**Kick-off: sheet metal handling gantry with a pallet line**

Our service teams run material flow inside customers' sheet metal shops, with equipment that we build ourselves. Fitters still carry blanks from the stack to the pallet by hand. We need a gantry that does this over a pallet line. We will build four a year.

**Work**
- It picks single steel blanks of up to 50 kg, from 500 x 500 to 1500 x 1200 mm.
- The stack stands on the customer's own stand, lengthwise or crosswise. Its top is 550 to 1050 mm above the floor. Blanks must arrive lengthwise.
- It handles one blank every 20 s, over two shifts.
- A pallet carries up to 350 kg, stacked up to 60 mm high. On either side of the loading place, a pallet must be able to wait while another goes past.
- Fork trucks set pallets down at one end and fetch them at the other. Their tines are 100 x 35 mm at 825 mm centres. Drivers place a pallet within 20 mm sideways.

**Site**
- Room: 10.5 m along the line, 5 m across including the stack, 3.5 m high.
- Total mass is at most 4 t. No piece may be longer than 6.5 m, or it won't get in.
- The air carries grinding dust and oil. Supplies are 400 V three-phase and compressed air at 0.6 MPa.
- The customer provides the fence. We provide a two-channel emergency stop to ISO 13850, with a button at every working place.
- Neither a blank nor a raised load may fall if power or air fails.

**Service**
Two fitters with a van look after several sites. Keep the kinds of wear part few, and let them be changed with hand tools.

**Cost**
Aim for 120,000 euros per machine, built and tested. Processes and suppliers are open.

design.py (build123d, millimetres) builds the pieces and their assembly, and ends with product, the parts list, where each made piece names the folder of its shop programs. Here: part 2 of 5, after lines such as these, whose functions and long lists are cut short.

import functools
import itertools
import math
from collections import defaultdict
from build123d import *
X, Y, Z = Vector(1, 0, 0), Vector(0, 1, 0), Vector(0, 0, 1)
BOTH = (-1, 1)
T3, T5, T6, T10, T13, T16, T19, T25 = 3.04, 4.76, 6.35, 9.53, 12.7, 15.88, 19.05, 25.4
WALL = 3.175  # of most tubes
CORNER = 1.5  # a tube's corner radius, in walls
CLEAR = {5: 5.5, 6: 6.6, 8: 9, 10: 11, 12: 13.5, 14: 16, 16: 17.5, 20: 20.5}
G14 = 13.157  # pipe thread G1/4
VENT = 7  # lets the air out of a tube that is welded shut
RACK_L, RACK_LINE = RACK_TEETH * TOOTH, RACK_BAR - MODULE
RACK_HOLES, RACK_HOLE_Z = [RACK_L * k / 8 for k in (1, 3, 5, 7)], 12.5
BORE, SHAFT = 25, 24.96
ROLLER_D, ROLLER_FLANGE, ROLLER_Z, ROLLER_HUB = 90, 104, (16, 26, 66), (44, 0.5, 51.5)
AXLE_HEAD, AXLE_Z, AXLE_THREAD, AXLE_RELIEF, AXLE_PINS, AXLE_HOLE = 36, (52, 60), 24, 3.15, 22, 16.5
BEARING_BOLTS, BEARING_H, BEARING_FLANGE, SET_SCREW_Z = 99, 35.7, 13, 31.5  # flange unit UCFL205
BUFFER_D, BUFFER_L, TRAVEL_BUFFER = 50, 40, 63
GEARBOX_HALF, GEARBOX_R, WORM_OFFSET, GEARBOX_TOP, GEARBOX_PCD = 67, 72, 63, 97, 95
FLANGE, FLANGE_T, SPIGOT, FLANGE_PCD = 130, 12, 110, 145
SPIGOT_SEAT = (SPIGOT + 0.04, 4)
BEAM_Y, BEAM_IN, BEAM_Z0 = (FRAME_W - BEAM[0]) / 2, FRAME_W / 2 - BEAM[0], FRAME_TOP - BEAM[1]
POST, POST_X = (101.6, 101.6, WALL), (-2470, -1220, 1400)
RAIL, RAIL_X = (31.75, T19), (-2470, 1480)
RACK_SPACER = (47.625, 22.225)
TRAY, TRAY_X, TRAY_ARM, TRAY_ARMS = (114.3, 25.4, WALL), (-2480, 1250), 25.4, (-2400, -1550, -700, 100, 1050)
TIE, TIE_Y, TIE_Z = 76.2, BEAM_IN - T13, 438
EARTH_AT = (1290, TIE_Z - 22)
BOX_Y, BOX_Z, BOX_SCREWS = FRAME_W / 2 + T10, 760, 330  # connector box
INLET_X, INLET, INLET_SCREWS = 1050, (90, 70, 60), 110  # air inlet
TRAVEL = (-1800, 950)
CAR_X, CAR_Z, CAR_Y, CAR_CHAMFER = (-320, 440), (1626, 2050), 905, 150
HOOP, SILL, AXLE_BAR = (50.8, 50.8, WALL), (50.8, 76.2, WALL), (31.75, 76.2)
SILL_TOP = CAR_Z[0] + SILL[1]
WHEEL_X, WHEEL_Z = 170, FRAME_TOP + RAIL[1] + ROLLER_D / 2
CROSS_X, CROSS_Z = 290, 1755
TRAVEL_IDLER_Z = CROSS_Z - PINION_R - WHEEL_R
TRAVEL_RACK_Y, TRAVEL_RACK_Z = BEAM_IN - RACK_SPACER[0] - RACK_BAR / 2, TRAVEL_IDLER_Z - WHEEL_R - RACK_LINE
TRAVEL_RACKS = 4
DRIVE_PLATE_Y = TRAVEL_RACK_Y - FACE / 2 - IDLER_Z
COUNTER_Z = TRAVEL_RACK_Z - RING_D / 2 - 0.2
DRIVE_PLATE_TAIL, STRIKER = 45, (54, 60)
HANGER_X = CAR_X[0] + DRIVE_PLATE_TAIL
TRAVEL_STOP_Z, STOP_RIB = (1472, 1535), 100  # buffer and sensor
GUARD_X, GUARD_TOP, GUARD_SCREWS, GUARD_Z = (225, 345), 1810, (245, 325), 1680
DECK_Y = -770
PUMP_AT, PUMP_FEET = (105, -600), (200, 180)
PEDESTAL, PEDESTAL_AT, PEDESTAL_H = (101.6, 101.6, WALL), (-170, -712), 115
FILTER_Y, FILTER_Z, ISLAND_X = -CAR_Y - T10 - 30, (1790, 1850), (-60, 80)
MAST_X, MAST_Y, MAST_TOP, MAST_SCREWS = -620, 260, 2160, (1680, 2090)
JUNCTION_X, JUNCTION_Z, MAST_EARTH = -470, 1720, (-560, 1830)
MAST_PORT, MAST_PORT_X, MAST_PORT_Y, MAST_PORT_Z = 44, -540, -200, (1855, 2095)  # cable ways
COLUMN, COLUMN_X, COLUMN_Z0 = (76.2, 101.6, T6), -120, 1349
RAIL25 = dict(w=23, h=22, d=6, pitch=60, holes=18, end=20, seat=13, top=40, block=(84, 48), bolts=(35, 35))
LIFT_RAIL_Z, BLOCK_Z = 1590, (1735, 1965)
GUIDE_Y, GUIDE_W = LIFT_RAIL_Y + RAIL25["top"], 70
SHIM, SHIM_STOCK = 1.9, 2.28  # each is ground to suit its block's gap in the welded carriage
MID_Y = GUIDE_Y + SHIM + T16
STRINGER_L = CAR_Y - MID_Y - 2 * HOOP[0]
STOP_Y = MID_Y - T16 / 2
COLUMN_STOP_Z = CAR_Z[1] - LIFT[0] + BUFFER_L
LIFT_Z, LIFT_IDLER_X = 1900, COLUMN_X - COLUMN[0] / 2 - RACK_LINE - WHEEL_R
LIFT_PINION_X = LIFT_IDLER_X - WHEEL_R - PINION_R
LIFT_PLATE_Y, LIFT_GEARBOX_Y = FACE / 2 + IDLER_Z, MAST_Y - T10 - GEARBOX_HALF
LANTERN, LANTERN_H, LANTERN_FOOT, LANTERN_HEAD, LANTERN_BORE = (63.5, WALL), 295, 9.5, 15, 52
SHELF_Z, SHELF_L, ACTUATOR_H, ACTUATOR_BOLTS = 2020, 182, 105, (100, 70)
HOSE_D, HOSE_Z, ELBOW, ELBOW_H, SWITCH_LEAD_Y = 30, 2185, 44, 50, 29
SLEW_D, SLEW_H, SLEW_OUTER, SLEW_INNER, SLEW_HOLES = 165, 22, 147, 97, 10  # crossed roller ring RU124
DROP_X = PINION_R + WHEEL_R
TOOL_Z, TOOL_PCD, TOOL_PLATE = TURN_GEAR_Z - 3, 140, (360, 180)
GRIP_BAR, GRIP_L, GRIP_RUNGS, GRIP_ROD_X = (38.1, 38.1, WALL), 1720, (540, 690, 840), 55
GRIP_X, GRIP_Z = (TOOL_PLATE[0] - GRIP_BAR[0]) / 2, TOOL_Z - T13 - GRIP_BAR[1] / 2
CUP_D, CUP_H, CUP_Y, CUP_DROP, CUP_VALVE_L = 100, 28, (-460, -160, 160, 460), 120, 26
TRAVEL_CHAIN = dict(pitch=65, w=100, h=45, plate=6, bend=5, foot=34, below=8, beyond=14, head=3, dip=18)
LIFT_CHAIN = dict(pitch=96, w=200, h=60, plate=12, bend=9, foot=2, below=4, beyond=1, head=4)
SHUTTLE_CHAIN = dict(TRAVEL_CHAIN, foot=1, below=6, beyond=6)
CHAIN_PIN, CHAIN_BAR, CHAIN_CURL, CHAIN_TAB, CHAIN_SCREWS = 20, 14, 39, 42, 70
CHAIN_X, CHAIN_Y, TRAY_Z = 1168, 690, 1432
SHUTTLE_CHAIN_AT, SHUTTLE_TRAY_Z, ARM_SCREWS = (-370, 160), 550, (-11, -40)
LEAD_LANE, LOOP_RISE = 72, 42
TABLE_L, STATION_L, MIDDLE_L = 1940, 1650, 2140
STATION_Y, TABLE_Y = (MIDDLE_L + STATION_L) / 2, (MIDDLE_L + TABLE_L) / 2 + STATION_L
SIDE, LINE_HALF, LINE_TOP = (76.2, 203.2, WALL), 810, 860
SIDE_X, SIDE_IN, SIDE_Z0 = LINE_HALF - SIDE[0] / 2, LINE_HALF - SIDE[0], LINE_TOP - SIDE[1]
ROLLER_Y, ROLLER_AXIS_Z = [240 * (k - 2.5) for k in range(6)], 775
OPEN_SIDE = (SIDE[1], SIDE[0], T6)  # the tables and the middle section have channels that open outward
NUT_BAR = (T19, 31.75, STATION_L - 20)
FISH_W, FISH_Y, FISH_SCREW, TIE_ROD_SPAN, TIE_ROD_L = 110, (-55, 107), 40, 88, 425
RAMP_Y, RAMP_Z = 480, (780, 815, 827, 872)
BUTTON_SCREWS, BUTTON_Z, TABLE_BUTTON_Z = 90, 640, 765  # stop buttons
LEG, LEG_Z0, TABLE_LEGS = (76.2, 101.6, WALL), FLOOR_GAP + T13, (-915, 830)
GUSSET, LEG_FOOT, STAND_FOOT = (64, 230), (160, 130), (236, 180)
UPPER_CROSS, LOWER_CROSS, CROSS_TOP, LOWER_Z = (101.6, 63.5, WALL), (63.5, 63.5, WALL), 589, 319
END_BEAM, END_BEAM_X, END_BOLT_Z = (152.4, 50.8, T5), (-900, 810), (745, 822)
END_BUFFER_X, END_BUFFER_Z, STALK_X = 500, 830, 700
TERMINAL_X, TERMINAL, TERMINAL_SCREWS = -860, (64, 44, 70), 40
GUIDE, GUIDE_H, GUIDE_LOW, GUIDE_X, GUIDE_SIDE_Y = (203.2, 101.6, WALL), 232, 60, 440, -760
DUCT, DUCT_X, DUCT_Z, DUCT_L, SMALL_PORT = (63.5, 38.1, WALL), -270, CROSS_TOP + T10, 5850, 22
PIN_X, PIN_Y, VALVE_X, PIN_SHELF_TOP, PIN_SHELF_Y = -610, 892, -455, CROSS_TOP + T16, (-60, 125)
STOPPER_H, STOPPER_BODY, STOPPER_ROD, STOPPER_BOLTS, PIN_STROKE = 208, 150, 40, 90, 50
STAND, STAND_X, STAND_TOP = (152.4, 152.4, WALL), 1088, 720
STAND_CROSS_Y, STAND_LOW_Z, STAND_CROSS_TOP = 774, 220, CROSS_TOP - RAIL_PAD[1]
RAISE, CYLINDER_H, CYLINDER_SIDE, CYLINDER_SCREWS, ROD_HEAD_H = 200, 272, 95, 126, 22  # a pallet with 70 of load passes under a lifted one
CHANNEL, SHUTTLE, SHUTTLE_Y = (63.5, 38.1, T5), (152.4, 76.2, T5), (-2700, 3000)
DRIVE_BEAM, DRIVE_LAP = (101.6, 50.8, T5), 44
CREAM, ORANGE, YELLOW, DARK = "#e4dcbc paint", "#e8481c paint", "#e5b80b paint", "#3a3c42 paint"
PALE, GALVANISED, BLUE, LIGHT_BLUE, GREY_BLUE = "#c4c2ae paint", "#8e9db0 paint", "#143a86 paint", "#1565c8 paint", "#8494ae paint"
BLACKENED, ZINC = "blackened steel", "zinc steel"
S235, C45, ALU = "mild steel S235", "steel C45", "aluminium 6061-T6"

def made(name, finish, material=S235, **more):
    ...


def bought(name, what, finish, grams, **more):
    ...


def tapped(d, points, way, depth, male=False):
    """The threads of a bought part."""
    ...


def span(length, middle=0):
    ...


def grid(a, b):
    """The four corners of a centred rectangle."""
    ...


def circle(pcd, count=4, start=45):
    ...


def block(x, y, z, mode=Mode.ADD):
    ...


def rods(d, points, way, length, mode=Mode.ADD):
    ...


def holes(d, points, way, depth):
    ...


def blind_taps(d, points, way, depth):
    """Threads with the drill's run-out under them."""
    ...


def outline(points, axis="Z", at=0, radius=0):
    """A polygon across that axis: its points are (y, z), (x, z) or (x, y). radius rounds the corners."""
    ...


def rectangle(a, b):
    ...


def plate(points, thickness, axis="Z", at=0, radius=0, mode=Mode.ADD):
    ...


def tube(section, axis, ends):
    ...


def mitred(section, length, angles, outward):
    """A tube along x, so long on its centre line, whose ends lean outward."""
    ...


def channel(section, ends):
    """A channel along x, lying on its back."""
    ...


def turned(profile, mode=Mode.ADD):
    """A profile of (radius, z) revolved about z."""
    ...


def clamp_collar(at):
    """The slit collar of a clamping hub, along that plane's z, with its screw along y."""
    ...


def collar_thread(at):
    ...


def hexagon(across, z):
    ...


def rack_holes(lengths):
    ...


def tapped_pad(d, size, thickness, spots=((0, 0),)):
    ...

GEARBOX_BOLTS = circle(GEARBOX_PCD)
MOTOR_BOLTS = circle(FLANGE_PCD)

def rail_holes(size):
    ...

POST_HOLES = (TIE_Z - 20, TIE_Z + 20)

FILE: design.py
@made("Wheel rail", DARK, "structural steel S355")
def make_wheel_rail():
    with BuildPart() as part:
        block(span(RAIL_X[1] - RAIL_X[0]), span(RAIL[0]), (0, RAIL[1]))
    return part.part


@made("Rack bar", CREAM)
def make_rack_bar():
    with BuildPart() as part:
        block(span(TRAVEL_RACKS * RACK_L), span(RACK_SPACER[0]), (0, RACK_SPACER[1]))
        blind_taps(8, [(x - TRAVEL_RACKS * RACK_L / 2, -RACK_SPACER[0] / 2, RACK_HOLE_Z) for x in rack_holes(TRAVEL_RACKS)], Y, 16)
    return part.part


@bought("Lifting eye", "weld-on lifting point 2 t", ZINC, 900, material=S235)
def make_lifting_eye():
    with BuildPart() as part:
        plate(rectangle(span(56), span(56)), 26, "Y", radius=8)
        with BuildLine(Plane.XZ.offset(-13)) as bow:
            FilletPolyline((-28, 0), (-28, -128), (28, -128), (28, 0), radius=27)
        with BuildSketch(Plane((-28, 13, 0))):
            Circle(8)
        sweep(path=bow.line)
    return part.part


TRAVEL_STOP_Y = BEAM_IN - DRIVE_PLATE_Y + T19 / 2
STRIKER_X = (HANGER_X - DRIVE_PLATE_TAIL, CROSS_X + DRIVE_PLATE_TAIL)
TRAVEL_FACES = [x + end + side * (T10 + TRAVEL_BUFFER) for side, end, x in zip(BOTH, TRAVEL, STRIKER_X)]
STOP_RIB_Z = (BEAM_Z0 + 20, TRAVEL_RACK_Z - 18)


@made("Travel stop", CREAM)
def make_travel_stop():  # y = 0 on a beam's inner face, under the rack
    with BuildPart() as part:
        y, (buffer_z, sensor_z) = TRAVEL_STOP_Y, TRAVEL_STOP_Z
        under, edge = TRAVEL_RACK_Z - 3, y + TRAVEL_BUFFER / 2 + 2
        plate([(0, BEAM_Z0 + 12), (y + 10, BEAM_Z0 + 12), (edge, buffer_z - 30), (edge, sensor_z + 20), (y - 22, sensor_z + 20), (y - 22, under), (0, under)], T19, "X", -T19 / 2)
        holes(10, [(-T19 / 2, y, buffer_z)], X, T19)
        holes(18, [(-T19 / 2, y, sensor_z)], X, T19)
    return part.part


@made("Stop rib", CREAM)
def make_stop_rib():
    with BuildPart() as part:
        plate([(0, 0), (STOP_RIB, 0), (STOP_RIB, 12), (12, STOP_RIB), (0, STOP_RIB)], T10, at=-T10 / 2)
    return part.part


@made("Tray arm", CREAM)
def make_tray_arm():
    with BuildPart() as part:
        block(span(TRAY_ARM), (0, BEAM_IN - CHAIN_Y + TRAY[0] / 2), (-TRAY_ARM, 0))
    return part.part


CHAIN_FOOT = [(CHAIN_X + CHAIN_TAB, y) for y in span(CHAIN_SCREWS)]


@made("Chain tray", CREAM)
def make_chain_tray():
    with BuildPart() as part:
        channel(TRAY, TRAY_X)
        holes(CLEAR[6], [(x, y, 0) for x, y in CHAIN_FOOT], Z, WALL)
    return part.part


def tie_bar(length, taps=()):
    with BuildPart() as part:
        plate(rectangle((-30, length + 30), span(TIE)), T10, "Y", -T10, 6)
        holes(CLEAR[8], [(x, -T10, z - TIE_Z) for x in (0, length) for z in POST_HOLES], Y, T10)
        for x, z in taps:
            holes(6, [(x - SIDE_X, -T10, z - TIE_Z)], Y, T10)
    return part.part


@made("Right tie", CREAM)
def make_right_tie():
    return tie_bar(POST_X[2] - SIDE_X, [*((x, TIE_Z) for x in span(INLET_SCREWS, INLET_X)), EARTH_AT])


@made("Left tie", CREAM)
def make_left_tie():
    return tie_bar(-SIDE_X - POST_X[1])


BOX_H, SOCKET_H = 260, 18
SOCKETS = list(itertools.product((-60, -30, 0, 30, 60), (22, 50, 78)))[:-1]


@bought("Connector box", "connector box 260 x 160 x 100 with 400 V supply, motor, feedback and sensor sockets and a two-channel stop button", "light grey paint", 3200)
def make_connector_box():
    with BuildPart() as part:
        plate(rectangle(span(160), span(BOX_H)), 100, "Y", radius=8)
        block(span(30), (0, 3), span(BOX_SCREWS + 24))
        rods(40, [(0, 100, 70)], Y, 30)
        rods(22, [(x, y, -BOX_H / 2) for x, y in SOCKETS], -Z, SOCKET_H)
        rods(22, [(x, y, BOX_H / 2) for x, y in SOCKETS[:8]], Z, SOCKET_H)
        holes(CLEAR[6], [(0, 0, z) for z in span(BOX_SCREWS)], Y, 3)
    return part.part


@bought("Air inlet", "lockable shut-off and dump valve 24 V, with pressure switch and two outlets", "aluminium", 900)
def make_air_inlet():
    with BuildPart() as part:
        plate(rectangle(span(INLET[0]), span(INLET[2])), INLET[1], "Y", radius=6)
        block(span(INLET_SCREWS + 20), (0, 3), span(30))
        rods(22, [(0, INLET[1] / 2, -INLET[2] / 2)], -Z, 35)  # for the works' air
        holes(CLEAR[6], [(x, 0, 0) for x in span(INLET_SCREWS)], Y, 3)
    return part.part


# ---------------------------------------------------------------- carriage

HALF_HOOP = HOOP[0] / 2
KNEE = CAR_CHAMFER - HALF_HOOP * (1 - math.tan(math.radians(22.5)))
HOOP_LINE = [(CAR_X[0] + HALF_HOOP, CAR_Z[0]), (CAR_X[0] + HALF_HOOP, CAR_Z[1] - HALF_HOOP), (CAR_X[1] - HALF_HOOP - KNEE, CAR_Z[1] - HALF_HOOP),
             (CAR_X[1] - HALF_HOOP, CAR_Z[1] - HALF_HOOP - KNEE), (CAR_X[1] - HALF_HOOP, CAR_Z[0])]
HOOP_L = [math.dist(a, b) for a, b in zip(HOOP_LINE, HOOP_LINE[1:])]
SILL_X = (CAR_X[0] + HOOP[0], CAR_X[1] - HOOP[0])


@made("Hoop back", ORANGE)
def make_hoop_back():
    with BuildPart() as part:
        mitred(HOOP, HOOP_L[0], (0, 45), Z)
    return part.part


@made("Hoop top", ORANGE)
def make_hoop_top():
    with BuildPart() as part:
        mitred(HOOP, HOOP_L[1], (45, 22.5), Z)
    return part.part


@made("Hoop knee", ORANGE)
def make_hoop_knee():
    with BuildPart() as part:
        mitred(HOOP, HOOP_L[2], (22.5, 22.5), Z)
    return part.part


@made("Hoop front", ORANGE)
def make_hoop_front():
    with BuildPart() as part:
        mitred(HOOP, HOOP_L[3], (22.5, 0), Z)
    return part.part


AXLE_SEATS = [(x, -AXLE_BAR[0] / 2, WHEEL_Z - CAR_Z[0]) for x in span(2 * WHEEL_X)]


@made("Axle bar", ORANGE, threads=tapped(16, AXLE_SEATS, Y, AXLE_BAR[0]))
def make_axle_bar():
    with BuildPart() as part:
        block(SILL_X, span(AXLE_BAR[0]), (0, AXLE_BAR[1]))
        holes(16, AXLE_SEATS, Y, AXLE_BAR[0])
        holes(6, [(x, -AXLE_BAR[0] / 2, GUARD_Z - CAR_Z[0]) for x in GUARD_SCREWS], Y, AXLE_BAR[0])
    return part.part


@made("Sill", ORANGE)
def make_sill():
    with BuildPart() as part:
        tube(SILL, "X", SILL_X)
        holes(VENT, [(0, 0, -SILL[1] / 2)], Z, WALL)
    return part.part


STRINGER_Y = MID_Y + HOOP[0] + STRINGER_L / 2
CHAIN_HEAD = span(TRAVEL_CHAIN["w"] + 26, CHAIN_Y)


@made("Stringer", ORANGE)
def make_stringer():
    with BuildPart() as part:
        tube(SILL, "Y", span(STRINGER_L))
        holes(VENT, [(0, 0, -SILL[1] / 2)], Z, WALL)
    return part.part


@made("Top stringer", ORANGE)
def make_top_stringer():
    with BuildPart() as part:
        tube(HOOP, "Y", span(STRINGER_L))
        holes(VENT, [(0, 0, -HALF_HOOP)], Z, WALL)
    return part.part


@made("Hoop tie", ORANGE)
def make_hoop_tie():
    with BuildPart() as part:
        tube(SILL, "Y", span(2 * MID_Y))
        holes(VENT, [(0, 0, -SILL[1] / 2)], Z, WALL)
    return part.part


PUMP_SCREWS = [(PUMP_AT[0] + x, PUMP_AT[1] + y) for x, y in grid(*PUMP_FEET)]


@made("Deck", ORANGE)
def make_deck():
    with BuildPart() as part:
        plate(rectangle((CAR_X[0] + 25, CAR_X[1] - 25), (DECK_Y, -MID_Y - HOOP[0] - 10)), T6, radius=6)
        holes(6, [(x, y, 0) for x, y in PUMP_SCREWS], Z, T6)
    return part.part


TAIL_Z = TRAVEL_STOP_Z[0] - STRIKER[1] / 2


@made("Drive plate", ORANGE)
def make_drive_plate():  # about the cross shaft; it hangs on the right stringer
    with BuildPart() as part:
        edge, top, under, low = SILL_X[1] - CROSS_X, SILL_TOP - CROSS_Z, CAR_Z[0] - CROSS_Z, TAIL_Z - CROSS_Z
        tail = [(DRIVE_PLATE_TAIL, under - 60), (DRIVE_PLATE_TAIL, low), (-DRIVE_PLATE_TAIL, low), (-DRIVE_PLATE_TAIL, under - 60)]
        plate([(-80, 55), (edge + 10, 55), (edge + 40, 10), (edge + 40, top), (edge, top), (edge, under - 10), *tail, (-80, under - 10)], T19, "Y")
        holes(34, [(0, 0, 0)], Y, T19)
        holes(14, [(x, 0, 0) for x in span(BEARING_BOLTS)], Y, T19)
        holes(20, [(0, 0, z - CROSS_Z) for z in (TRAVEL_IDLER_Z, COUNTER_Z)], Y, T19)
    return part.part


@made("Hanger plate", ORANGE)
def make_hanger_plate():  # about its counter roller, which holds the carriage's left end down; it hangs on the left stringer
    with BuildPart() as part:
        half, edge, top, under, low = DRIVE_PLATE_TAIL, SILL_X[0] - HANGER_X, SILL_TOP - COUNTER_Z, CAR_Z[0] - COUNTER_Z, TAIL_Z - COUNTER_Z
        plate([(-half, low), (half, low), (half, top), (edge, top), (edge, under), (-half, under)], T19, "Y")
        holes(20, [(0, 0, 0)], Y, T19)
    return part.part


@made("Striker", ORANGE)
def make_striker():  # meets a travel buffer
    with BuildPart() as part:
        plate(rectangle(span(STRIKER[0]), span(STRIKER[1])), T10, radius=5)
    return part.part


def gearbox_seat(thickness, at=(0, 0)):
    holes(66, [(at[0], 0, at[1])], Y, thickness)
    holes(CLEAR[8], [(at[0] + x, 0, at[1] + z) for x, z in GEARBOX_BOLTS], Y, thickness)


@made("Torque plate", ORANGE)
def make_torque_plate():
    with BuildPart() as part:
        edge, top, under = SILL_X[1] - CROSS_X, SILL_TOP - CROSS_Z, CAR_Z[0] - CROSS_Z + 10
        plate([(-65, 65), (edge, 65), (edge + 40, 10), (edge + 40, top), (edge, top), (edge, under), (0, under), (-65, -65)], T10, "Y")
        gearbox_seat(T10)
    return part.part


@made("Pinion guard", ORANGE)
def make_pinion_guard():
    with BuildPart() as part:
        a, b = span(GUARD_X[1] - GUARD_X[0])
        plate([(a, -15), (b, -15), (b, 20), (22, GUARD_TOP - GUARD_Z), (-22, GUARD_TOP - GUARD_Z), (a, 20)], T3, "Y", radius=6)
        holes(CLEAR[6], [(x - sum(GUARD_X) / 2, 0, 0) for x in GUARD_SCREWS], Y, T3)
    return part.part


@made("Guide plate", ORANGE)
def make_guide_plate():
    with BuildPart() as part:
        plate(rectangle(span(GUIDE_W), (0, CAR_Z[1] - CAR_Z[0])), T16, "Y")
        holes(CLEAR[6], [(y, 0, z + x - CAR_Z[0]) for z in BLOCK_Z for x, y in grid(*RAIL25["bolts"])], Y, T16)
    return part.part


@made("Block shim", "steel", "steel DC01")
def make_block_shim():
    with BuildPart() as part:
        plate(rectangle(span(60), span(56)), SHIM)
        holes(CLEAR[6], [(x, y, 0) for x, y in grid(*RAIL25["bolts"])], Z, SHIM)
    return part.part


MAST_H, MAST_D = MAST_TOP - T10 - CAR_Z[0], CAR_X[0] - T5 - MAST_X - T3


@made("Mast front", ORANGE)
def make_mast_front():
    with BuildPart() as part:
        plate(rectangle(span(2 * MAST_Y), (0, MAST_H)), T5, "X")
        plate(rectangle((-62, LIFT_PLATE_Y + T19 + 12), span(200, LIFT_Z - CAR_Z[0])), T5, "X", radius=8, mode=Mode.SUBTRACT)
        holes(MAST_PORT, [(0, MAST_PORT_Y, z - CAR_Z[0]) for z in MAST_PORT_Z], X, T5)
    return part.part


def mast_wall():
    plate(rectangle((0, MAST_D), (0, MAST_H)), T10, "Y")
    blind_taps(5, [(0, T10 / 2, z - CAR_Z[0]) for z in MAST_SCREWS], X, 12)


@made("Mast near wall", ORANGE)
def make_mast_near_wall():
    with BuildPart() as part:
        mast_wall()
    return part.part


JUNCTION_SCREWS = span(230, JUNCTION_X)


@made("Mast far wall", ORANGE)
def make_mast_far_wall():
    with BuildPart() as part:
        mast_wall()
        gearbox_seat(T10, (LIFT_PINION_X - MAST_X - T3, LIFT_Z - CAR_Z[0]))
        holes(6, [(x - MAST_X - T3, 0, z - CAR_Z[0]) for x, z in (*((x, JUNCTION_Z) for x in JUNCTION_SCREWS), MAST_EARTH)], Y, T10)
        holes(MAST_PORT, [(MAST_PORT_X - MAST_X - T3, 0, JUNCTION_Z - CAR_Z[0])], Y, T10)
    return part.part


@made("Mast cover", ORANGE)
def make_mast_cover():
    with BuildPart() as part:
        plate(rectangle(span(2 * MAST_Y), (0, MAST_H + T10)), T3, "X", radius=3)
        holes(CLEAR[5], [(0, y, z - CAR_Z[0]) for y in span(2 * MAST_Y - T10) for z in MAST_SCREWS], X, T3)
    return part.part


LOOP_END_X = COLUMN_X + COLUMN[0] / 2 + T6
LOOP_X = LOOP_END_X + LIFT_CHAIN["h"] / 2 - LIFT_CHAIN["pitch"] / math.tan(math.pi / 2 / LIFT_CHAIN["bend"])
LOOP_TAB, LOOP_SCREWS = LIFT_CHAIN["h"] / 2 + 16, span(150)
LOOP_FOOT = [(LOOP_X + LOOP_TAB, y) for y in LOOP_SCREWS]
LIFT_MOTOR_X = LIFT_PINION_X - WORM_OFFSET


@made("Mast top", ORANGE)
def make_mast_top():
    with BuildPart() as part:
        a, b = span(FLANGE + 6, LIFT_MOTOR_X)
        notch = LIFT_GEARBOX_Y - FLANGE / 2 - 3
        plate([(MAST_X + T3, -MAST_Y), (CAR_X[0], -MAST_Y), (CAR_X[0], MAST_Y), (b, MAST_Y), (b, notch), (a, notch), (a, MAST_Y), (MAST_X + T3, MAST_Y)], T10)
        holes(6, [(x, y, 0) for x, y in LOOP_FOOT], Z, T10)
        holes(MAST_PORT, [(LOOP_X, y, 0) for y in (0, LEAD_LANE)], Z, T10)
    return part.part


@made("Lift plate", ORANGE)
def make_lift_plate():  # about the lift pinion
    with BuildPart() as part:
        wall, top, idler = CAR_X[0] - T5 - LIFT_PINION_X, MAST_TOP - T10 - LIFT_Z, LIFT_IDLER_X - LIFT_PINION_X
        plate([(-45, -90), (wall, -90), (wall, -45), (idler + 35, -35), (idler + 35, 35), (wall, 45), (wall, top), (0, top), (-45, 90)], T19, "Y")
        holes(34, [(0, 0, 0)], Y, T19)
        holes(14, [(0, 0, z) for z in span(BEARING_BOLTS)], Y, T19)
        holes(20, [(idler, 0, 0)], Y, T19)
    return part.part


def lantern_flange(thickness, d):
    plate(rectangle(span(FLANGE), span(FLANGE)), thickness, radius=6)
    holes(d, [(x, y, 0) for x, y in MOTOR_BOLTS], Z, thickness)


LANTERN_SPIGOT = (SPIGOT - 0.02, T13 - LANTERN_FOOT)


@made("Lantern foot", ZINC)
def make_lantern_foot():  # its spigot fits the gearbox; both flanges are machined in line after welding
    with BuildPart() as part:
        lantern_flange(LANTERN_FOOT, CLEAR[8])
        rods(LANTERN_SPIGOT[0], [(0, 0, 0)], -Z, LANTERN_SPIGOT[1])
        holes(LANTERN_BORE, [(0, 0, LANTERN_FOOT)], -Z, T13)
    return part.part


@made("Lantern head", ZINC)
def make_lantern_head():  # its recess takes the motor's spigot
    with BuildPart() as part:
        lantern_flange(LANTERN_HEAD, 8)
        holes(SPIGOT_SEAT[0], [(0, 0, LANTERN_HEAD)], -Z, SPIGOT_SEAT[1])
        holes(LANTERN_BORE, [(0, 0, 0)], Z, LANTERN_HEAD)
    return part.part


@made("Lantern tube", ZINC)
def make_lantern_tube():
    with BuildPart() as part:
        rods(LANTERN[0], [(0, 0, 0)], Z, LANTERN_H - LANTERN_FOOT - LANTERN_HEAD)
        holes(LANTERN[0] - 2 * LANTERN[1], [(0, 0, 0)], Z, LANTERN_H)
    return part.part


@made("Pedestal", ORANGE)
def make_pedestal():
    with BuildPart() as part:
        tube(PEDESTAL, "Z", (0, PEDESTAL_H))
        holes(VENT, [(0, PEDESTAL[1] / 2, 30)], -Y, WALL)
    return part.part


VALVE_SCREWS = 74


@made("Pedestal top", ORANGE)
def make_pedestal_top():
    with BuildPart() as part:
        plate(rectangle(span(124), span(116)), T6, radius=6)
        holes(6, [(x, 0, 0) for x in span(VALVE_SCREWS)], Z, T6)
    return part.part


@bought("Vacuum valve", "3/2 vacuum valve G1/2, 24 V, pulsed so that it stays open without power, with check valve and silencer", DARK, 900)
def make_vacuum_valve():
    with BuildPart() as part:
        plate(rectangle(span(112), span(60)), 10, radius=6)
        plate(rectangle(span(54), span(60)), 45, radius=6)
        rods(16, [(0, 0, 45)], Z, 95)
        rods(34, [(0, 0, 135)], Z, 22)
        holes(CLEAR[6], [(x, 0, 0) for x in span(VALVE_SCREWS)], Z, 10)
    return part.part


@bought("Vacuum pump", "dry vane vacuum pump 16 m3/h, 400 V 0.55 kW, with inlet filter", LIGHT_BLUE, 19000)
def make_vacuum_pump():
    with BuildPart() as part:
        plate(rectangle(span(PUMP_FEET[0] + 24), span(PUMP_FEET[1] + 24)), 8, radius=10)
        turned([(0, 8), (70, 8), (70, 120), (78, 130), (78, 270), (84, 270), (84, 340), (68, 360), (0, 360)])
        with Locations((0, 0, 200)), PolarLocations(80, 20):
            Box(8, 5, 140)
        revolve(outline([(-75, 8), (-14, 8), (-5, 20), (-5, 115), (-25, 138), (-75, 138)], "Y", -15), Axis((-75, -15, 0), Z))  # inlet filter
        plate(rectangle(span(96), (150, 265)), 80, "X", 70, 8)
        holes(CLEAR[6], [(x, y, 0) for x, y in grid(*PUMP_FEET)], Z, 8)
    return part.part


@bought("Air filter", "filter regulator G1/4 with wall bracket", "aluminium", 600)
def make_air_filter():
    with BuildPart() as part:
        turned([(0, -125), (14, -125), (21, -112), (21, -40), (28, -40), (28, 25), (19, 25), (19, 66), (0, 66)])
        block((0, 64), (27, 30), span(84))
        block((0, 20), (0, 30), span(40))
        holes(CLEAR[6], [(50, 27, z - sum(FILTER_Z) / 2) for z in FILTER_Z], Y, 3)
    return part.part


@bought("Valve island", "valve island 24 V, one 5/3 valve and two blanks, with regulator", "aluminium", 1500)
def make_valve_island():
    with BuildPart() as part:
        half = (ISLAND_X[1] - ISLAND_X[0]) / 2
        block(span(2 * half + 20), span(36), (0, 5))
        plate(rectangle(span(2 * half - 22), (-85, 2)), 80, radius=8)
        rods(42, [(-30, -85, 32)], -Y, 60)
        holes(CLEAR[6], [(x, 0, 0) for x in (-half, half)], Z, 5)
    return part.part


@bought("Junction box", "junction box 200 x 140 x 90 with terminals and remote inputs, 24 V", "light grey paint", 1900)
def make_junction_box():
    with BuildPart() as part:
        plate(rectangle(span(200), span(140)), 90, "Y", radius=8)
        block(span(254), (0, 3), span(30))
        holes(CLEAR[6], [(x - JUNCTION_X, 0, 0) for x in JUNCTION_SCREWS], Y, 3)
    return part.part


def links(size, count):
    """A straight run of cable chain along x, with pins at its start and eyes at its end; it curls about y."""
    pitch, w, h, band = size["pitch"], size["w"] / 2, size["h"], size["plate"]
    end, lap, half = count * pitch, h / 2 + 0.3, band / 2
    for side in BOTH:
        block((0, end), (side * (w - band), side * w), span(h))
        rods(h, [(x, side * w, 0) for x in (0, end)], Y * -side, band)
        block((-h, lap), (side * w, side * (w - half - 0.1)), span(2 * h), Mode.SUBTRACT)
        block((end - lap, end + h), (side * (w - band), side * (w - half + 0.1)), span(2 * h), Mode.SUBTRACT)
        rods(CHAIN_PIN, [(0, side * w, 0)], Y * -side, half + 1)
        holes(CHAIN_PIN + 0.3, [(end, side * w, 0)], Y * -side, half + 1)
    with Locations(*[((k + 0.5) * pitch, 0, z) for k in range(count) for z in span(h - 3)]):
        Box(CHAIN_BAR, 2 * w - 2, 3)
    if count > 1:
        holes(CHAIN_PIN, [(k * pitch, -w, 0) for k in range(1, count)], Y, 1)
        holes(CHAIN_PIN, [(k * pitch, w, 0) for k in range(1, count)], -Y, 1)


def chain_cheeks(size, ends):
    for y in span(size["w"] - size["plate"]):
        block(ends, span(size["plate"], y), span(size["h"]))


def chain_piece(name, what, grams):
    return bought(name, what, "black plastic", grams, material="PA6-GF30")


WIDE_CHAIN = "cable chain 88 x 39 inside, pitch 65, least radius 95, with end brackets"
TALL_CHAIN = "cable chain 176 x 54 inside, pitch 96, least radius 150, with end brackets"


def chain_reach(size):
    """From a lying chain's foot to its head: along, and up."""
    dip = math.radians(size["dip"])
    return (size["beyond"] + size["head"] - size["foot"] - size["below"] + math.cos(dip)) * size["pitch"], (1 / math.tan(math.pi / 2 / size["bend"]) - math.sin(dip)) * size["pitch"]


CHAIN_Z, SHUTTLE_CHAIN_Z = (z + WALL + TRAVEL_CHAIN["h"] / 2 for z in (TRAY_Z, SHUTTLE_TRAY_Z))
CHAIN_END = Vector(CHAIN_X, CHAIN_Y, CHAIN_Z) + X * chain_reach(TRAVEL_CHAIN)[0] + Z * chain_reach(TRAVEL_CHAIN)[1]
SHUTTLE_CHAIN_END = Vector(*SHUTTLE_CHAIN_AT, SHUTTLE_CHAIN_Z) + Vector(0, *chain_reach(SHUTTLE_CHAIN))
HEAD_TAB = CHAIN_TAB + 26
LOOP_END_Z = MAST_TOP + LOOP_RISE + (LIFT_CHAIN["foot"] + LIFT_CHAIN["below"] - LIFT_CHAIN["beyond"] - LIFT_CHAIN["head"]) * LIFT_CHAIN["pitch"]
LOOP_SCREW_Z = LOOP_END_Z - LOOP_TAB


@chain_piece("Travel link", WIDE_CHAIN, 95)
def make_travel_link():
    with BuildPart() as part:
        links(TRAVEL_CHAIN, 1)
    return part.part


def lying_foot(size):
    with BuildPart() as part:
        h = size["h"] / 2
        links(size, size["foot"])
        chain_cheeks(size, (-h - 8, h + 1))
        block((-h - 34, -h), span(size["w"]), (h - 4, h))
        holes(CLEAR[6], [(-CHAIN_TAB, y, h) for y in span(CHAIN_SCREWS)], -Z, 4)
    return part.part


make_travel_chain_foot = chain_piece("Travel chain foot", WIDE_CHAIN, 3300)(lambda: lying_foot(TRAVEL_CHAIN))
make_shuttle_chain_foot = chain_piece("Shuttle chain foot", WIDE_CHAIN, 140)(lambda: lying_foot(SHUTTLE_CHAIN))


@chain_piece("Shuttle chain head", WIDE_CHAIN, 90)
def make_shuttle_chain_head():
    with BuildPart() as part:
        w, h = SHUTTLE_CHAIN["w"], SHUTTLE_CHAIN["h"] / 2
        links(SHUTTLE_CHAIN, 1)
        block((h + 1, 2 * HEAD_TAB), span(2 * w), span(4 * h), Mode.SUBTRACT)
        chain_cheeks(SHUTTLE_CHAIN, (h + 1, HEAD_TAB - 12))
        block((h + 10, HEAD_TAB + 14), span(w), (-h, 4 - h))
        holes(CLEAR[6], [(HEAD_TAB, y, -h) for y in span(CHAIN_SCREWS)], Z, 4)
    return part.part


@chain_piece("Travel chain run", WIDE_CHAIN, 285)
def make_travel_chain_run():
    with BuildPart() as part:
        links(TRAVEL_CHAIN, TRAVEL_CHAIN["head"])
    return part.part


@chain_piece("Travel chain head", WIDE_CHAIN, 140)
def make_travel_chain_head():
    with BuildPart() as part:
        wall, screws, h = CAR_X[0] - T10 - CHAIN_END.X, CAR_Z[0] + SILL[1] / 2 - CHAIN_END.Z, TRAVEL_CHAIN["h"] / 2
        links(TRAVEL_CHAIN, 1)
        block((h + 1, 2 * wall), span(2 * TRAVEL_CHAIN["w"]), span(4 * h), Mode.SUBTRACT)
        block((0, wall), span(TRAVEL_CHAIN["w"] - 2 * TRAVEL_CHAIN["plate"]), span(4 * h), Mode.SUBTRACT)
        chain_cheeks(TRAVEL_CHAIN, (h + 1, wall))
        block((wall - 4, wall), span(TRAVEL_CHAIN["w"] + 44), (-h, screws + 12))
        holes(CLEAR[6], [(wall, y - CHAIN_Y, screws) for y in CHAIN_HEAD], -X, 4)
    return part.part


@chain_piece("Lift link", TALL_CHAIN, 230)
def make_lift_link():
    with BuildPart() as part:
        links(LIFT_CHAIN, 1)
    return part.part


@chain_piece("Lift chain foot", TALL_CHAIN, 620)
def make_lift_chain_foot():
    with BuildPart() as part:
        h = LIFT_CHAIN["h"] / 2
        links(LIFT_CHAIN, LIFT_CHAIN["foot"])
        chain_cheeks(LIFT_CHAIN, (-LOOP_RISE, h + 1))
        block((-LOOP_RISE, 4 - LOOP_RISE), span(LIFT_CHAIN["w"]), (-LOOP_TAB - 12, 6 - h))
        holes(CLEAR[6], [(-LOOP_RISE, y, -LOOP_TAB) for y in LOOP_SCREWS], X, 4)
    return part.part


@chain_piece("Lift chain head", TALL_CHAIN, 1050)
def make_lift_chain_head():
    with BuildPart() as part:
        h, end = LIFT_CHAIN["h"] / 2, LIFT_CHAIN["head"] * LIFT_CHAIN["pitch"]
        links(LIFT_CHAIN, LIFT_CHAIN["head"])
        chain_cheeks(LIFT_CHAIN, (end - h - 1, end + h + 1))
        block((end, end + LOOP_TAB + 12), span(LIFT_CHAIN["w"]), (-h, 4 - h))
        holes(CLEAR[6], [(end + LOOP_TAB, y, -h) for y in LOOP_SCREWS], Z, 4)
    return part.part


# ---------------------------------------------------------------- lift column and gripper (about the column's axis)

COLUMN_Z1 = COLUMN_STOP_Z - T13


@made("Column", DARK)
def make_column():
    with BuildPart() as part:
        tube(COLUMN, "Z", (0, COLUMN_Z1 - COLUMN_Z0))
        for side in BOTH:
            holes(CLEAR[6], [(0, side * COLUMN[1] / 2, LIFT_RAIL_Z + z - COLUMN_Z0) for z in rail_holes(RAIL25)], Y * -side, COLUMN[2])
        for d, y in ((20, 0), (SMALL_PORT, SWITCH_LEAD_Y)):
            holes(d, [(COLUMN[0] / 2, y, HOSE_Z - COLUMN_Z0)], -X, COLUMN[2])
    return part.part


SLEW_SEAT = (SLEW_D + 0.05, T19 - T16)


@made("Column foot", DARK)
def make_column_foot():  # the slewing ring's seat is milled after welding
    with BuildPart() as part:
        plate(rectangle((-90, DROP_X + 45), span(176)), T19, radius=20)
        holes(SLEW_SEAT[0], [(0, 0, 0)], Z, SLEW_SEAT[1])
        holes(50, [(0, 0, 0)], Z, T19)
        holes(34, [(DROP_X, 0, 0)], Z, T19)
        holes(14, [(DROP_X, y, 0) for y in span(BEARING_BOLTS)], Z, T19)
        holes(5, [(x, y, 0) for x, y in circle(SLEW_OUTER, SLEW_HOLES, 18)], Z, T19)
    return part.part


@made("Column cap", DARK)
def make_column_cap():
    with BuildPart() as part:
        plate(rectangle(span(COLUMN[0]), span(COLUMN[1])), T13, radius=CORNER * COLUMN[2])
        holes(10, [(0, y, 0) for y in span(48)], Z, T13)
    return part.part


LUG_SENSOR_Y = STOP_Y + 42


@made("Stop plate", DARK, "structural steel S355")
def make_stop_plate():
    with BuildPart() as part:
        plate(rectangle(span(64), (-STOP_Y - 27, LUG_SENSOR_Y + 22)), T13, radius=10)
        holes(18, [(0, LUG_SENSOR_Y, 0)], Z, T13)
        holes(CLEAR[10], [(0, y, 0) for y in span(48)], Z, T13)
        holes(10, [(0, y, 0) for y in span(2 * STOP_Y)], Z, T13)
    return part.part


@made("Column lug", DARK)
def make_column_lug():
    with BuildPart() as part:
        plate(rectangle(span(54), (COLUMN[1] / 2, LUG_SENSOR_Y + 22)), T13)
        holes(10, [(0, STOP_Y, 0)], Z, T13)
        holes(18, [(0, LUG_SENSOR_Y, 0)], Z, T13)
    return part.part


@made("Actuator shelf", DARK)
def make_actuator_shelf():
    with BuildPart() as part:
        plate([(COLUMN[0] / 2, -40), (COLUMN[0] / 2 + 20, -55), (COLUMN[0] / 2 + SHELF_L, -55), (COLUMN[0] / 2 + SHELF_L, 55), (COLUMN[0] / 2 + 20, 55), (COLUMN[0] / 2, 40)], T13)
        holes(34, [(DROP_X, 0, 0)], Z, T13)
        holes(CLEAR[8], [(DROP_X + x, y, 0) for x, y in grid(*ACTUATOR_BOLTS)], Z, T13)
    return part.part


@made("Chain bracket", DARK)
def make_chain_bracket():
    with BuildPart() as part:
        plate(rectangle(span(LIFT_CHAIN["w"]), (-20, 40)), T6, "X", radius=5)
        holes(6, [(0, y, 0) for y in LOOP_SCREWS], X, T6)
    return part.part


ELBOW_X, ELBOW_SOCKET = T6 + LIFT_CHAIN["h"] / 2, 8


@bought("Hose elbow", "swivel elbow M20 x 1.5 for 25 bore vacuum hose, with a push-in socket for 12 mm tube in its stud", DARK, 280, threads=tapped(20, [(0, 0, 0)], -X, 10, True))
def make_hose_elbow():  # the tube is drawn out of the column's hole and pushed in before the stud is screwed home
    with BuildPart() as part:
        rods(20, [(0, 0, 0)], -X, 10)
        rods(16, [(-10, 0, 0)], -X, 2)  # collet
        rods(30, [(0, 0, 0)], X, ELBOW_X)
        rods(ELBOW, [(ELBOW_X, 0, -20)], Z, ELBOW_H + 20)
        holes(12.1, [(ELBOW_SOCKET, 0, 0)], -X, ELBOW_SOCKET + 12)
        holes(9, [(ELBOW_X, 0, 0)], -X, ELBOW_X)
        holes(9, [(ELBOW_X, 0, -4.5)], Z, ELBOW_H + 4.5)
    return part.part


ROTARY = "pneumatic rack and pinion rotary actuator, 63 bore, 270 deg, with shock absorbers set to 216 deg and two reed switches"

@bought("Turn actuator", ROTARY, "aluminium", 6200, threads=tapped(8, [(x, y, 0) for x, y in grid(*ACTUATOR_BOLTS)], Z, 16))
def make_turn_actuator():
    with BuildPart() as part:
        plate(rectangle((-66, 90), span(104)), ACTUATOR_H, radius=8)
        plate(rectangle(span(78, -10), span(78, 55)), 150, "X", 90, 12)
        plate(rectangle(span(86, -10), span(86, 55)), 22, "X", 240, 6)
        holes(44.1, [(0, 0, 0)], Z, ACTUATOR_H)
        holes(60.1, [(0, 0, 29.95)], Z, 45.1)
        holes(8, [(x, y, 0) for x, y in grid(*ACTUATOR_BOLTS)], Z, 16)
    return part.part


ACTUATOR_COLLAR = Plane.XY.offset(ACTUATOR_H + 2)


@bought("Turn actuator hub", ROTARY, BLACKENED, 1300, threads=collar_thread(ACTUATOR_COLLAR))
def make_turn_actuator_hub():
    with BuildPart() as part:
        turned([(0, 1), (22, 1), (22, 30), (30, 30), (30, 75), (22, 75), (22, ACTUATOR_H + 2), (0, ACTUATOR_H + 2)])
        clamp_collar(ACTUATOR_COLLAR)
        holes(BORE, [(0, 0, 0)], Z, 2 * ACTUATOR_H)
    return part.part


SLEWING = "crossed roller bearing RU124, 80 x 165 x 22, sealed"


@bought("Slew outer ring", SLEWING, "steel", 1600)
def make_slew_outer_ring():
    with BuildPart() as part:
        turned([(62.2, 0), (SLEW_D / 2, 0), (SLEW_D / 2, SLEW_H), (62.2, SLEW_H), (62.2, 15.2), (66.05, 11), (62.2, 6.8)])
        holes(CLEAR[5], [(x, y, 0) for x, y in circle(SLEW_OUTER, SLEW_HOLES, 18)], Z, SLEW_H)
        holes(9.5, [(x, y, 0) for x, y in circle(SLEW_OUTER, SLEW_HOLES, 18)], Z, 5.4)
    return part.part


@bought("Slew inner ring", SLEWING, "steel", 1000, threads=tapped(5, [(x, y, 0) for x, y in circle(SLEW_INNER, SLEW_HOLES, 0)], Z, SLEW_H - 0.5))
def make_slew_inner_ring():
    with BuildPart() as part:
        turned([(40, 0), (62, 0), (62, 6.65), (66, 11), (62, 15.35), (62, SLEW_H - 0.5), (40, SLEW_H - 0.5)])
        holes(5, [(x, y, 0) for x, y in circle(SLEW_INNER, SLEW_HOLES, 0)], Z, SLEW_H)
    return part.part


ANODISED = "#4a4c58 anodised aluminium"
MANIFOLD_X = -100


@made("Tool plate", ANODISED, ALU)
def make_tool_plate():
    with BuildPart() as part:
        plate(rectangle(span(TOOL_PLATE[0] - 30), span(TOOL_PLATE[1])), T13, radius=8)
        holes(110, [(0, 0, 0)], Z, T13)
        holes(CLEAR[12], [(x, y, 0) for x, y in circle(TOOL_PCD)], Z, T13)
        holes(6, [(MANIFOLD_X, y, 0) for y in span(130)], Z, T13)
    return part.part


@made("Gripper bar", ANODISED, ALU)
def make_gripper_bar():
    with BuildPart() as part:
        tube(GRIP_BAR, "Y", span(GRIP_L))
        holes(16.5, [(0, y, -GRIP_BAR[1] / 2) for y in CUP_Y], Z, GRIP_BAR[1])
    return part.part


GRIP_ROD = 12.7


@made("Gripper rung", ANODISED, ALU)
def make_gripper_rung():
    with BuildPart() as part:
        tube(GRIP_BAR, "X", span(2 * GRIP_X - GRIP_BAR[0]))
        holes(13, [(x, -GRIP_BAR[0] / 2, 0) for x in span(2 * GRIP_ROD_X)], Y, GRIP_BAR[0])
    return part.part


@made("Gripper rod", ANODISED, ALU)
def make_gripper_rod():
    with BuildPart() as part:
        rods(GRIP_ROD, [(0, 0, 0)], Z, GRIP_RUNGS[-1] - GRIP_RUNGS[0] + GRIP_BAR[0])
    return part.part


STEM_SEAT = CUP_H + CUP_VALVE_L - CUP_DROP


@bought("Cup stem", "spring stem M16 for a suction cup, G1/4", "nickel", 260, threads=[*tapped(16, [(0, 0, 0)], Z, 52, True), *tapped(G14, [(0, 0, STEM_SEAT)], -Z, 9, True)])
def make_cup_stem():
    with BuildPart() as part:
        seat = STEM_SEAT
        turned([(3, seat - 9), (G14 / 2, seat - 9), (G14 / 2, seat), (16, seat), (16, seat + 14), (10, seat + 14), (10, -8), (8, -8), (8, 52), (6, 52), (6, 64), (3, 64)])
        hexagon(24, (-8, 0))
        holes(6, [(0, 0, -8)], Z, 8)
    return part.part


@bought("Cup valve", "self-closing vacuum flow valve G1/4, shuts at 1.5 m3/h, leaks 0.3 m3/h", "aluminium", 25,
        threads=[*tapped(G14, [(0, 0, CUP_VALVE_L)], -Z, 11), *tapped(G14, [(0, 0, 0)], -Z, 9, True)])
def make_cup_valve():
    with BuildPart() as part:
        hexagon(19, (0, CUP_VALVE_L))
        rods(G14, [(0, 0, 0)], -Z, 9)
        holes(G14, [(0, 0, CUP_VALVE_L)], -Z, 11)
        holes(6, [(0, 0, -9)], Z, CUP_VALVE_L)
    return part.part


@bought("Cup", "suction cup 100, nitrile, G1/4", "black rubber", 90, material="rubber NBR", threads=tapped(G14, [(0, 0, CUP_H)], -Z, 11))
def make_cup():
    with BuildPart() as part:
        r = CUP_D / 2
        turned([(r - 4, 0), (r, 0), (r, 2), (r - 16, 16), (20, 22), (20, CUP_H), (G14 / 2, CUP_H), (G14 / 2, CUP_H - 11), (3, CUP_H - 11), (3, 12), (r - 20, 10)])
    return part.part


@bought("Manifold", "vacuum manifold, two groups of four outlets, with 24 V vacuum switch and a 24 V valve to the second group, pulsed so that it keeps its position without power", "aluminium", 1400)
def make_manifold():
    with BuildPart() as part:
        block(span(36), span(110), (-40, 0))
        block(span(34), span(60), (-85, -40))  # the valve that shuts off the outer four cups
        block(span(24), span(150), (-5, 0))
        holes(CLEAR[6], [(0, y, 0) for y in span(130)], -Z, 5)
    return part.part


# ---------------------------------------------------------------- line sections (y from the section's middle)

def side_beam(length, ends, closed=False):
    """The rollers' side is -x. ends: those that take a fish plate."""
    wall = WALL if closed else OPEN_SIDE[2]
    if closed:
        tube(SIDE, "Y", span(length))
    else:
        block(span(SIDE[0]), span(length), span(SIDE[1]))
        block(span(SIDE[0], wall), span(length), span(SIDE[1] - 2 * wall), Mode.SUBTRACT)
    holes(AXLE_HOLE, [(-SIDE[0] / 2, y, ROLLER_AXIS_Z - SIDE_Z0 - SIDE[1] / 2) for y in ROLLER_Y], X, wall)
    holes(CLEAR[8], [(0, s * (length / 2 - FISH_SCREW), SIDE[1] / 2) for s in ends], -Z, wall)


@made("Left table beam", CREAM)
def make_left_table_beam():
    with BuildPart() as part:
        side_beam(TABLE_L, (-1,))
    return part.part


@made("Right table beam", CREAM)
def make_right_table_beam():
    with BuildPart() as part:
        side_beam(TABLE_L, (1,))
    return part.part


@made("Fish pad", CREAM)
def make_fish_pad():  # inside a side beam's end
    return tapped_pad(8, (50, 60), T10)


@made("Station beam", CREAM)
def make_station_beam():
    with BuildPart() as part:
        side_beam(STATION_L, BOTH, closed=True)
    return part.part


@made("Middle beam", CREAM)
def make_middle_beam():
    with BuildPart() as part:
        side_beam(MIDDLE_L, BOTH)
    return part.part


@made("Nut bar", CREAM, threads=tapped(16, [(0, y, 0) for y in ROLLER_Y], X, NUT_BAR[0]))
def make_nut_bar():  # welded into a station beam at both ends, then tapped through the beam's holes for the rollers' axles
    with BuildPart() as part:
        block((0, NUT_BAR[0]), span(NUT_BAR[2]), span(NUT_BAR[1]))
        holes(16, [(0, y, 0) for y in ROLLER_Y], X, NUT_BAR[0])
    return part.part


TIE_ROD_Y = STATION_L / 2 - STAND_CROSS_Y
TIE_RODS = [(x, TIE_ROD_Y + y) for x, y in grid(TIE_ROD_SPAN, TIE_ROD_SPAN)]


@made("Fish plate", DARK)
def make_fish_plate():  # about the seam; +y is the station's side
    with BuildPart() as part:
        plate(rectangle(span(FISH_W), FISH_Y), T10, radius=5)
        holes(CLEAR[8], [*((0, y, 0) for y in span(2 * FISH_SCREW)), *((x, y, 0) for x, y in TIE_RODS)], Z, T10)
    return part.part


@made("Clamp plate", DARK)
def make_clamp_plate():  # under a stand's cross member
    with BuildPart() as part:
        plate(rectangle(span(FISH_W), span(FISH_W, TIE_ROD_Y)), T10, radius=5)
        holes(CLEAR[8], [(x, y, 0) for x, y in TIE_RODS], Z, T10)
    return part.part


@made("Pallet ramp", CREAM)
def make_pallet_ramp():  # on a table beam's web, it leads a pallet that is set down in between the rollers' flanges
    with BuildPart() as part:
        nose = 0.5 - ROLLER_Z[1]
        plate(list(zip((0, nose, nose, 0), RAMP_Z)), T19, "Y", -T19 / 2)
    return part.part


BUTTON, GLAND_X, GLAND_Y = (68, 53), 16, 26


@bought("Stop button", "emergency stop button, two channels, latching, in a box 68 x 68 x 53 with two glands", "#e5b80b plastic", 280)
def make_stop_button():
    with BuildPart() as part:
        plate(rectangle(span(BUTTON[0]), span(BUTTON[0])), BUTTON[1], "Y", radius=6)
        block(span(BUTTON_SCREWS + 20), (0, 3), span(24))
        rods(24, [(0, BUTTON[1], 0)], Y, 14)
        rods(40, [(0, BUTTON[1] + 14, 0)], Y, 14)
        holes(CLEAR[6], [(x, 0, 0) for x in span(BUTTON_SCREWS)], Y, 3)
    return part.part


@made("Leg", CREAM)
def make_leg():
    with BuildPart() as part:
        tube(LEG, "Z", (0, SIDE_Z0 - LEG_Z0))
    return part.part


LEVEL_OUT = 38  # from a leg's outer face to its levelling screw


def foot(size, leg):
    with BuildPart() as part:
        plate(rectangle((-leg / 2 - 10, size[0] - leg / 2 - 10), span(size[1])), T13, radius=8)
        holes(16, [(leg / 2 + LEVEL_OUT, 0, 0)], Z, T13)
        holes(VENT, [(0, 0, 0)], Z, T13)
    return part.part


@made("Leg foot", CREAM)
def make_leg_foot():
    return foot(LEG_FOOT, LEG[0])


@made("Stand foot", CREAM)
def make_stand_foot():
    return foot(STAND_FOOT, STAND[0])


@made("Gusset", CREAM)
def make_gusset():
    with BuildPart() as part:
        plate([(0, 0), (GUSSET[0], 0), (GUSSET[0], 12), (8, GUSSET[1]), (0, GUSSET[1])], T6, "Y", -T6 / 2)
    return part.part


def member(section, length, axis="X"):
    """A tube between two others, with its vent underneath."""
    tube(section, axis, span(length))
    holes(VENT, [(0, 0, -section[1] / 2)], Z, section[2])


@made("Upper cross member", CREAM)
def make_upper_cross_member():
    with BuildPart() as part:
        member(UPPER_CROSS, 2 * SIDE_IN)
    return part.part


@made("Lower cross member", CREAM)
def make_lower_cross_member():
    with BuildPart() as part:
        member(LOWER_CROSS, 2 * SIDE_IN)
    return part.part


@made("Table rail", CREAM)
def make_table_rail():
    with BuildPart() as part:
        member(LOWER_CROSS, TABLE_LEGS[1] - TABLE_LEGS[0] - LEG[1], "Y")
    return part.part


@made("Middle rail", CREAM)
def make_middle_rail():
    with BuildPart() as part:
        member(LOWER_CROSS, 2 * BEAM_Y - LEG[1], "Y")
    return part.part


def shuttle_channel(length):
    with BuildPart() as part:
        channel(CHANNEL, span(length))
    return part.part


@made("Table channel", "#55565a paint")
def make_table_channel():
    return shuttle_channel(TABLE_L)


@made("Station channel", "#55565a paint")
def make_station_channel():
    return shuttle_channel(STATION_L)


@made("Middle channel", "#55565a paint")
def make_middle_channel():
    return shuttle_channel(MIDDLE_L)


@made("Channel collar", "#55565a paint")
def make_channel_collar():  # welded on the station's side only, it keeps the next channel in line; x = 0 on the channel's back
    with BuildPart() as part:
        w, h = CHANNEL[0] + 0.3, CHANNEL[1]
        plate(rectangle((-h, 12), span(w + 20)), T19, "Y", -T19 / 2, 3)
        block((-h, 0), span(T19), span(w), Mode.SUBTRACT)
    return part.part


@made("Drive beam", CREAM)
def make_drive_beam():  # under the middle section's right channel, it carries the shuttle's drive and stops
    with BuildPart() as part:
        member(DRIVE_BEAM, 2 * BEAM_Y - UPPER_CROSS[0], "Y")
    return part.part


@made("Shuttle tray", CREAM)
def make_shuttle_tray():
    with BuildPart() as part:
        channel(TRAY, span(2 * BEAM_Y - UPPER_CROSS[0]))
        holes(CLEAR[6], [(SHUTTLE_CHAIN_AT[1] + CHAIN_TAB, y, 0) for y in span(CHAIN_SCREWS)], Z, WALL)
    return part.part


@made("Beam cap", CREAM)
def make_beam_cap():
    with BuildPart() as part:
        plate(rectangle(span(SIDE[0]), (0, SIDE[1])), T10, "Y", radius=CORNER * WALL)
        holes(10, [(0, 0, z - SIDE_Z0) for z in END_BOLT_Z], Y, T10)
    return part.part


END_BEAM_Z, TERMINAL_TOP = LINE_TOP - END_BEAM[0] / 2, LINE_TOP - END_BEAM[0]


def table_end(ends):
    """Lying on its back; +y is its top."""
    channel(END_BEAM, ends)
    holes(CLEAR[10], [(x, z - END_BEAM_Z, 0) for x in span(2 * SIDE_X) for z in END_BOLT_Z], Z, END_BEAM[2])
    holes(10, [(x, END_BUFFER_Z - END_BEAM_Z, 0) for x in span(2 * END_BUFFER_X)], Z, END_BEAM[2])


@made("Near table end", CREAM)
def make_near_table_end():
    with BuildPart() as part:
        table_end(END_BEAM_X)
        holes(10, [(STALK_X, END_BEAM[0] / 2, END_BEAM[1] / 2)], -Y, END_BEAM[2])
        holes(CLEAR[5], [(x, -END_BEAM[0] / 2, END_BEAM[1] / 2) for x in span(TERMINAL_SCREWS, TERMINAL_X)], Y, END_BEAM[2])
    return part.part


@bought("Terminal box", "die-cast terminal box 64 x 70 x 44 with two M12 sockets, 24 V", "light grey paint", 260, threads=tapped(5, [(x, 0, 0) for x in span(TERMINAL_SCREWS)], -Z, 10))
def make_terminal_box():
    with BuildPart() as part:
        plate(rectangle(span(TERMINAL[0]), span(TERMINAL[1])), TERMINAL[2], at=-TERMINAL[2], radius=5)
        holes(5, [(x, 0, 0) for x in span(TERMINAL_SCREWS)], -Z, 10)
    return part.part


@made("Far table end", CREAM)
def make_far_table_end():
    with BuildPart() as part:
        table_end(span(2 * LINE_HALF))
    return part.part


@bought("Photocell", "photocell M18, 24 V, on a 170 stalk with M10 stud", "nickel", 260, threads=tapped(10, [(0, 0, 0)], -Z, 12, True))
def make_photocell():
    with BuildPart() as part:
        rods(10, [(0, 0, 0)], -Z, 12)
        hexagon(19, (0, 8))
        rods(12, [(0, 0, 8)], Z, 170)
        block((-14, 40), span(22), (140, 168))
        rods(18, [(24, -55, 154)], Y, 90)
    return part.part


GUIDE_SLOPE = math.degrees(math.atan2(GUIDE_H - GUIDE_LOW, GUIDE[1]))
GUIDE_FACE = Plane((0, 0, (GUIDE_H + GUIDE_LOW) / 2), x_dir=X, z_dir=Z.rotate(Axis.X, GUIDE_SLOPE))


@made("Guide body", YELLOW)
def make_guide_body():
    with BuildPart() as part:
        tube(GUIDE, "Z", (0, GUIDE_H + 10))
        split(bisect_by=GUIDE_FACE, keep=Keep.BOTTOM)
    return part.part


@made("Guide face", YELLOW)
def make_guide_face():
    with BuildPart() as part:
        plate(rectangle(span(GUIDE[0]), span(196)), T3, radius=5)
    return part.part


@made("Guide base", YELLOW)
def make_guide_base():
    with BuildPart() as part:
        plate(rectangle(span(GUIDE[0] + 16), span(GUIDE[1])), T6, radius=5)
        holes(VENT, [(0, 43, 0)], Z, T6)
    return part.part


DUCT_SCREWS = [s * y for y in (BEAM_Y, TABLE_Y - TABLE_LEGS[1]) for s in BOTH]
DUCT_LANE, DUCT_INLETS, WORM_LEAD_Y = 14, {1: 860, -1: 820, 0: 780}, 155
DUCT_PORTS = [(0, DUCT_INLETS[0]), *((side * DUCT_LANE, y) for end, side in itertools.product(BOTH, BOTH) for y in (DUCT_INLETS[end], end * STATION_Y + side * WORM_LEAD_Y))]


@made("Cable duct", DARK)
def make_cable_duct():
    with BuildPart() as part:
        channel(DUCT, span(DUCT_L))
        holes(CLEAR[6], [(x, 0, 0) for x in DUCT_SCREWS], Z, WALL)
        holes(SMALL_PORT, [(y, -x, 0) for x, y in DUCT_PORTS], Z, WALL)
    return part.part


STOPPER_SCREWS = grid(STOPPER_BOLTS, STOPPER_BOLTS)


@made("Pin shelf", CREAM)
def make_pin_shelf():  # about the stopper; it lies over the whole width of a cross member, either side up
    with BuildPart() as part:
        plate(rectangle((-75, VALVE_X - PIN_X + 60), PIN_SHELF_Y), T16, at=-T16 / 2, radius=6)
        holes(8, [(x, y, -T16 / 2) for x, y in STOPPER_SCREWS], Z, T16)
        holes(6, [(x, 0, -T16 / 2) for x in span(VALVE_SCREWS, VALVE_X - PIN_X)], Z, T16)
    return part.part


@bought("Line valve", "pair of 5/2 valves G1/4, 24 V, pulsed so that they keep their position without power, on a sub-base with throttles, four pilot outlets and four sensor inputs", "#2a62c0 plastic", 500)
def make_line_valve():
    with BuildPart() as part:
        block(span(92), span(44), (0, 6))
        plate(rectangle(span(58), span(70)), 48, radius=4)
        holes(CLEAR[6], [(x, 0, 0) for x in span(VALVE_SCREWS)], Z, 6)
    return part.part


@bought("Single valve", "5/2 solenoid valve G1/8, 24 V, on a sub-base with through ports and three sensor inputs", "#2a62c0 plastic", 250)
def make_single_valve():
    with BuildPart() as part:
        block(span(92), span(30), (0, 6))
        plate(rectangle(span(58), span(40)), 40, radius=4)
        holes(CLEAR[6], [(x, 0, 0) for x in span(VALVE_SCREWS)], Z, 6)
    return part.part


CYLINDER, PISTON_Z = f"single-acting pneumatic cylinder 80 x {RAISE}, cushioned, with rear flange and two end sensors", (30, 46)
PORT_Z, PORT_VALVE_L, PILOT = 21, 34, 14  # a cylinder's port, its check valve's length, and the pilot port's height above it
CYLINDER_BOLTS = [(0, y) for y in span(CYLINDER_SCREWS)]
STOPPER = "pneumatic stopper cylinder 63 x 50 with roller lever and hydraulic shock absorber, 520 kg at 0.3 m/s, four-bolt flange, two end sensors and a lever sensor"
STOPPER_PISTON = (60, 76)


def barrel(flange, bolts, side, height, bore, piston, stroke, rod, port=None):
    with BuildPart() as part:
        plate(rectangle(span(flange[0]), span(flange[1])), 10, radius=6)
        plate(rectangle(span(side), span(side)), height, radius=10)
        holes(bore, [(0, 0, piston[0])], Z, piston[1] - piston[0] + stroke)
        holes(rod + 0.1, [(0, 0, piston[1])], Z, height)
        holes(CLEAR[8], [(x, y, 0) for x, y in bolts], Z, 10)
        if port:  # in the end cap; its passage up to the bore isn't drawn
            holes(G14, [(-side / 2, 0, port)], X, 14)
    return part.part


def piston_rod(height, bore, piston, rod):
    turned([(0, piston[0]), (bore / 2 - 0.05, piston[0]), (bore / 2 - 0.05, piston[1]), (rod / 2, piston[1]), (rod / 2, height - 1), (rod / 2 - 1, height), (0, height)])


@bought("Port valve", "pilot-operated check valve G1/4 for 8 mm tube, with 4 mm pilot port and vent screw", "nickel", 60, threads=tapped(G14, [(0, 0, 0)], -Z, 9, True))
def make_port_valve():  # in a lifting cylinder's port, it holds the load even if the hose bursts; +x is up
    with BuildPart() as part:
        rods(G14, [(0, 0, 0)], -Z, 9)
        hexagon(17, (0, 8))
        plate(rectangle((-9, PILOT + 7), span(18)), PORT_VALVE_L - 8, at=8)
    return part.part


@bought("Cylinder", CYLINDER, GREY_BLUE, 3600, threads=tapped(G14, [(-CYLINDER_SIDE / 2, 0, PORT_Z)], X, 11))
def make_cylinder():
    return barrel((CYLINDER_SIDE + 1, CYLINDER_SCREWS + 22), CYLINDER_BOLTS, CYLINDER_SIDE, CYLINDER_H - 8, 80, PISTON_Z, RAISE, 25, PORT_Z)


@bought("Piston rod", CYLINDER, "chrome", 1200, threads=tapped(10, [(0, 0, CYLINDER_H)], -Z, 22))
def make_piston_rod():
    with BuildPart() as part:
        piston_rod(CYLINDER_H, 80, PISTON_Z, 25)
        holes(10, [(0, 0, CYLINDER_H)], -Z, 22)
    return part.part


@bought("Stopper", STOPPER, GREY_BLUE, 2600)
def make_stopper():
    return barrel([STOPPER_BOLTS + 22] * 2, STOPPER_SCREWS, 78, STOPPER_BODY, 63, STOPPER_PISTON, PIN_STROKE, STOPPER_ROD)
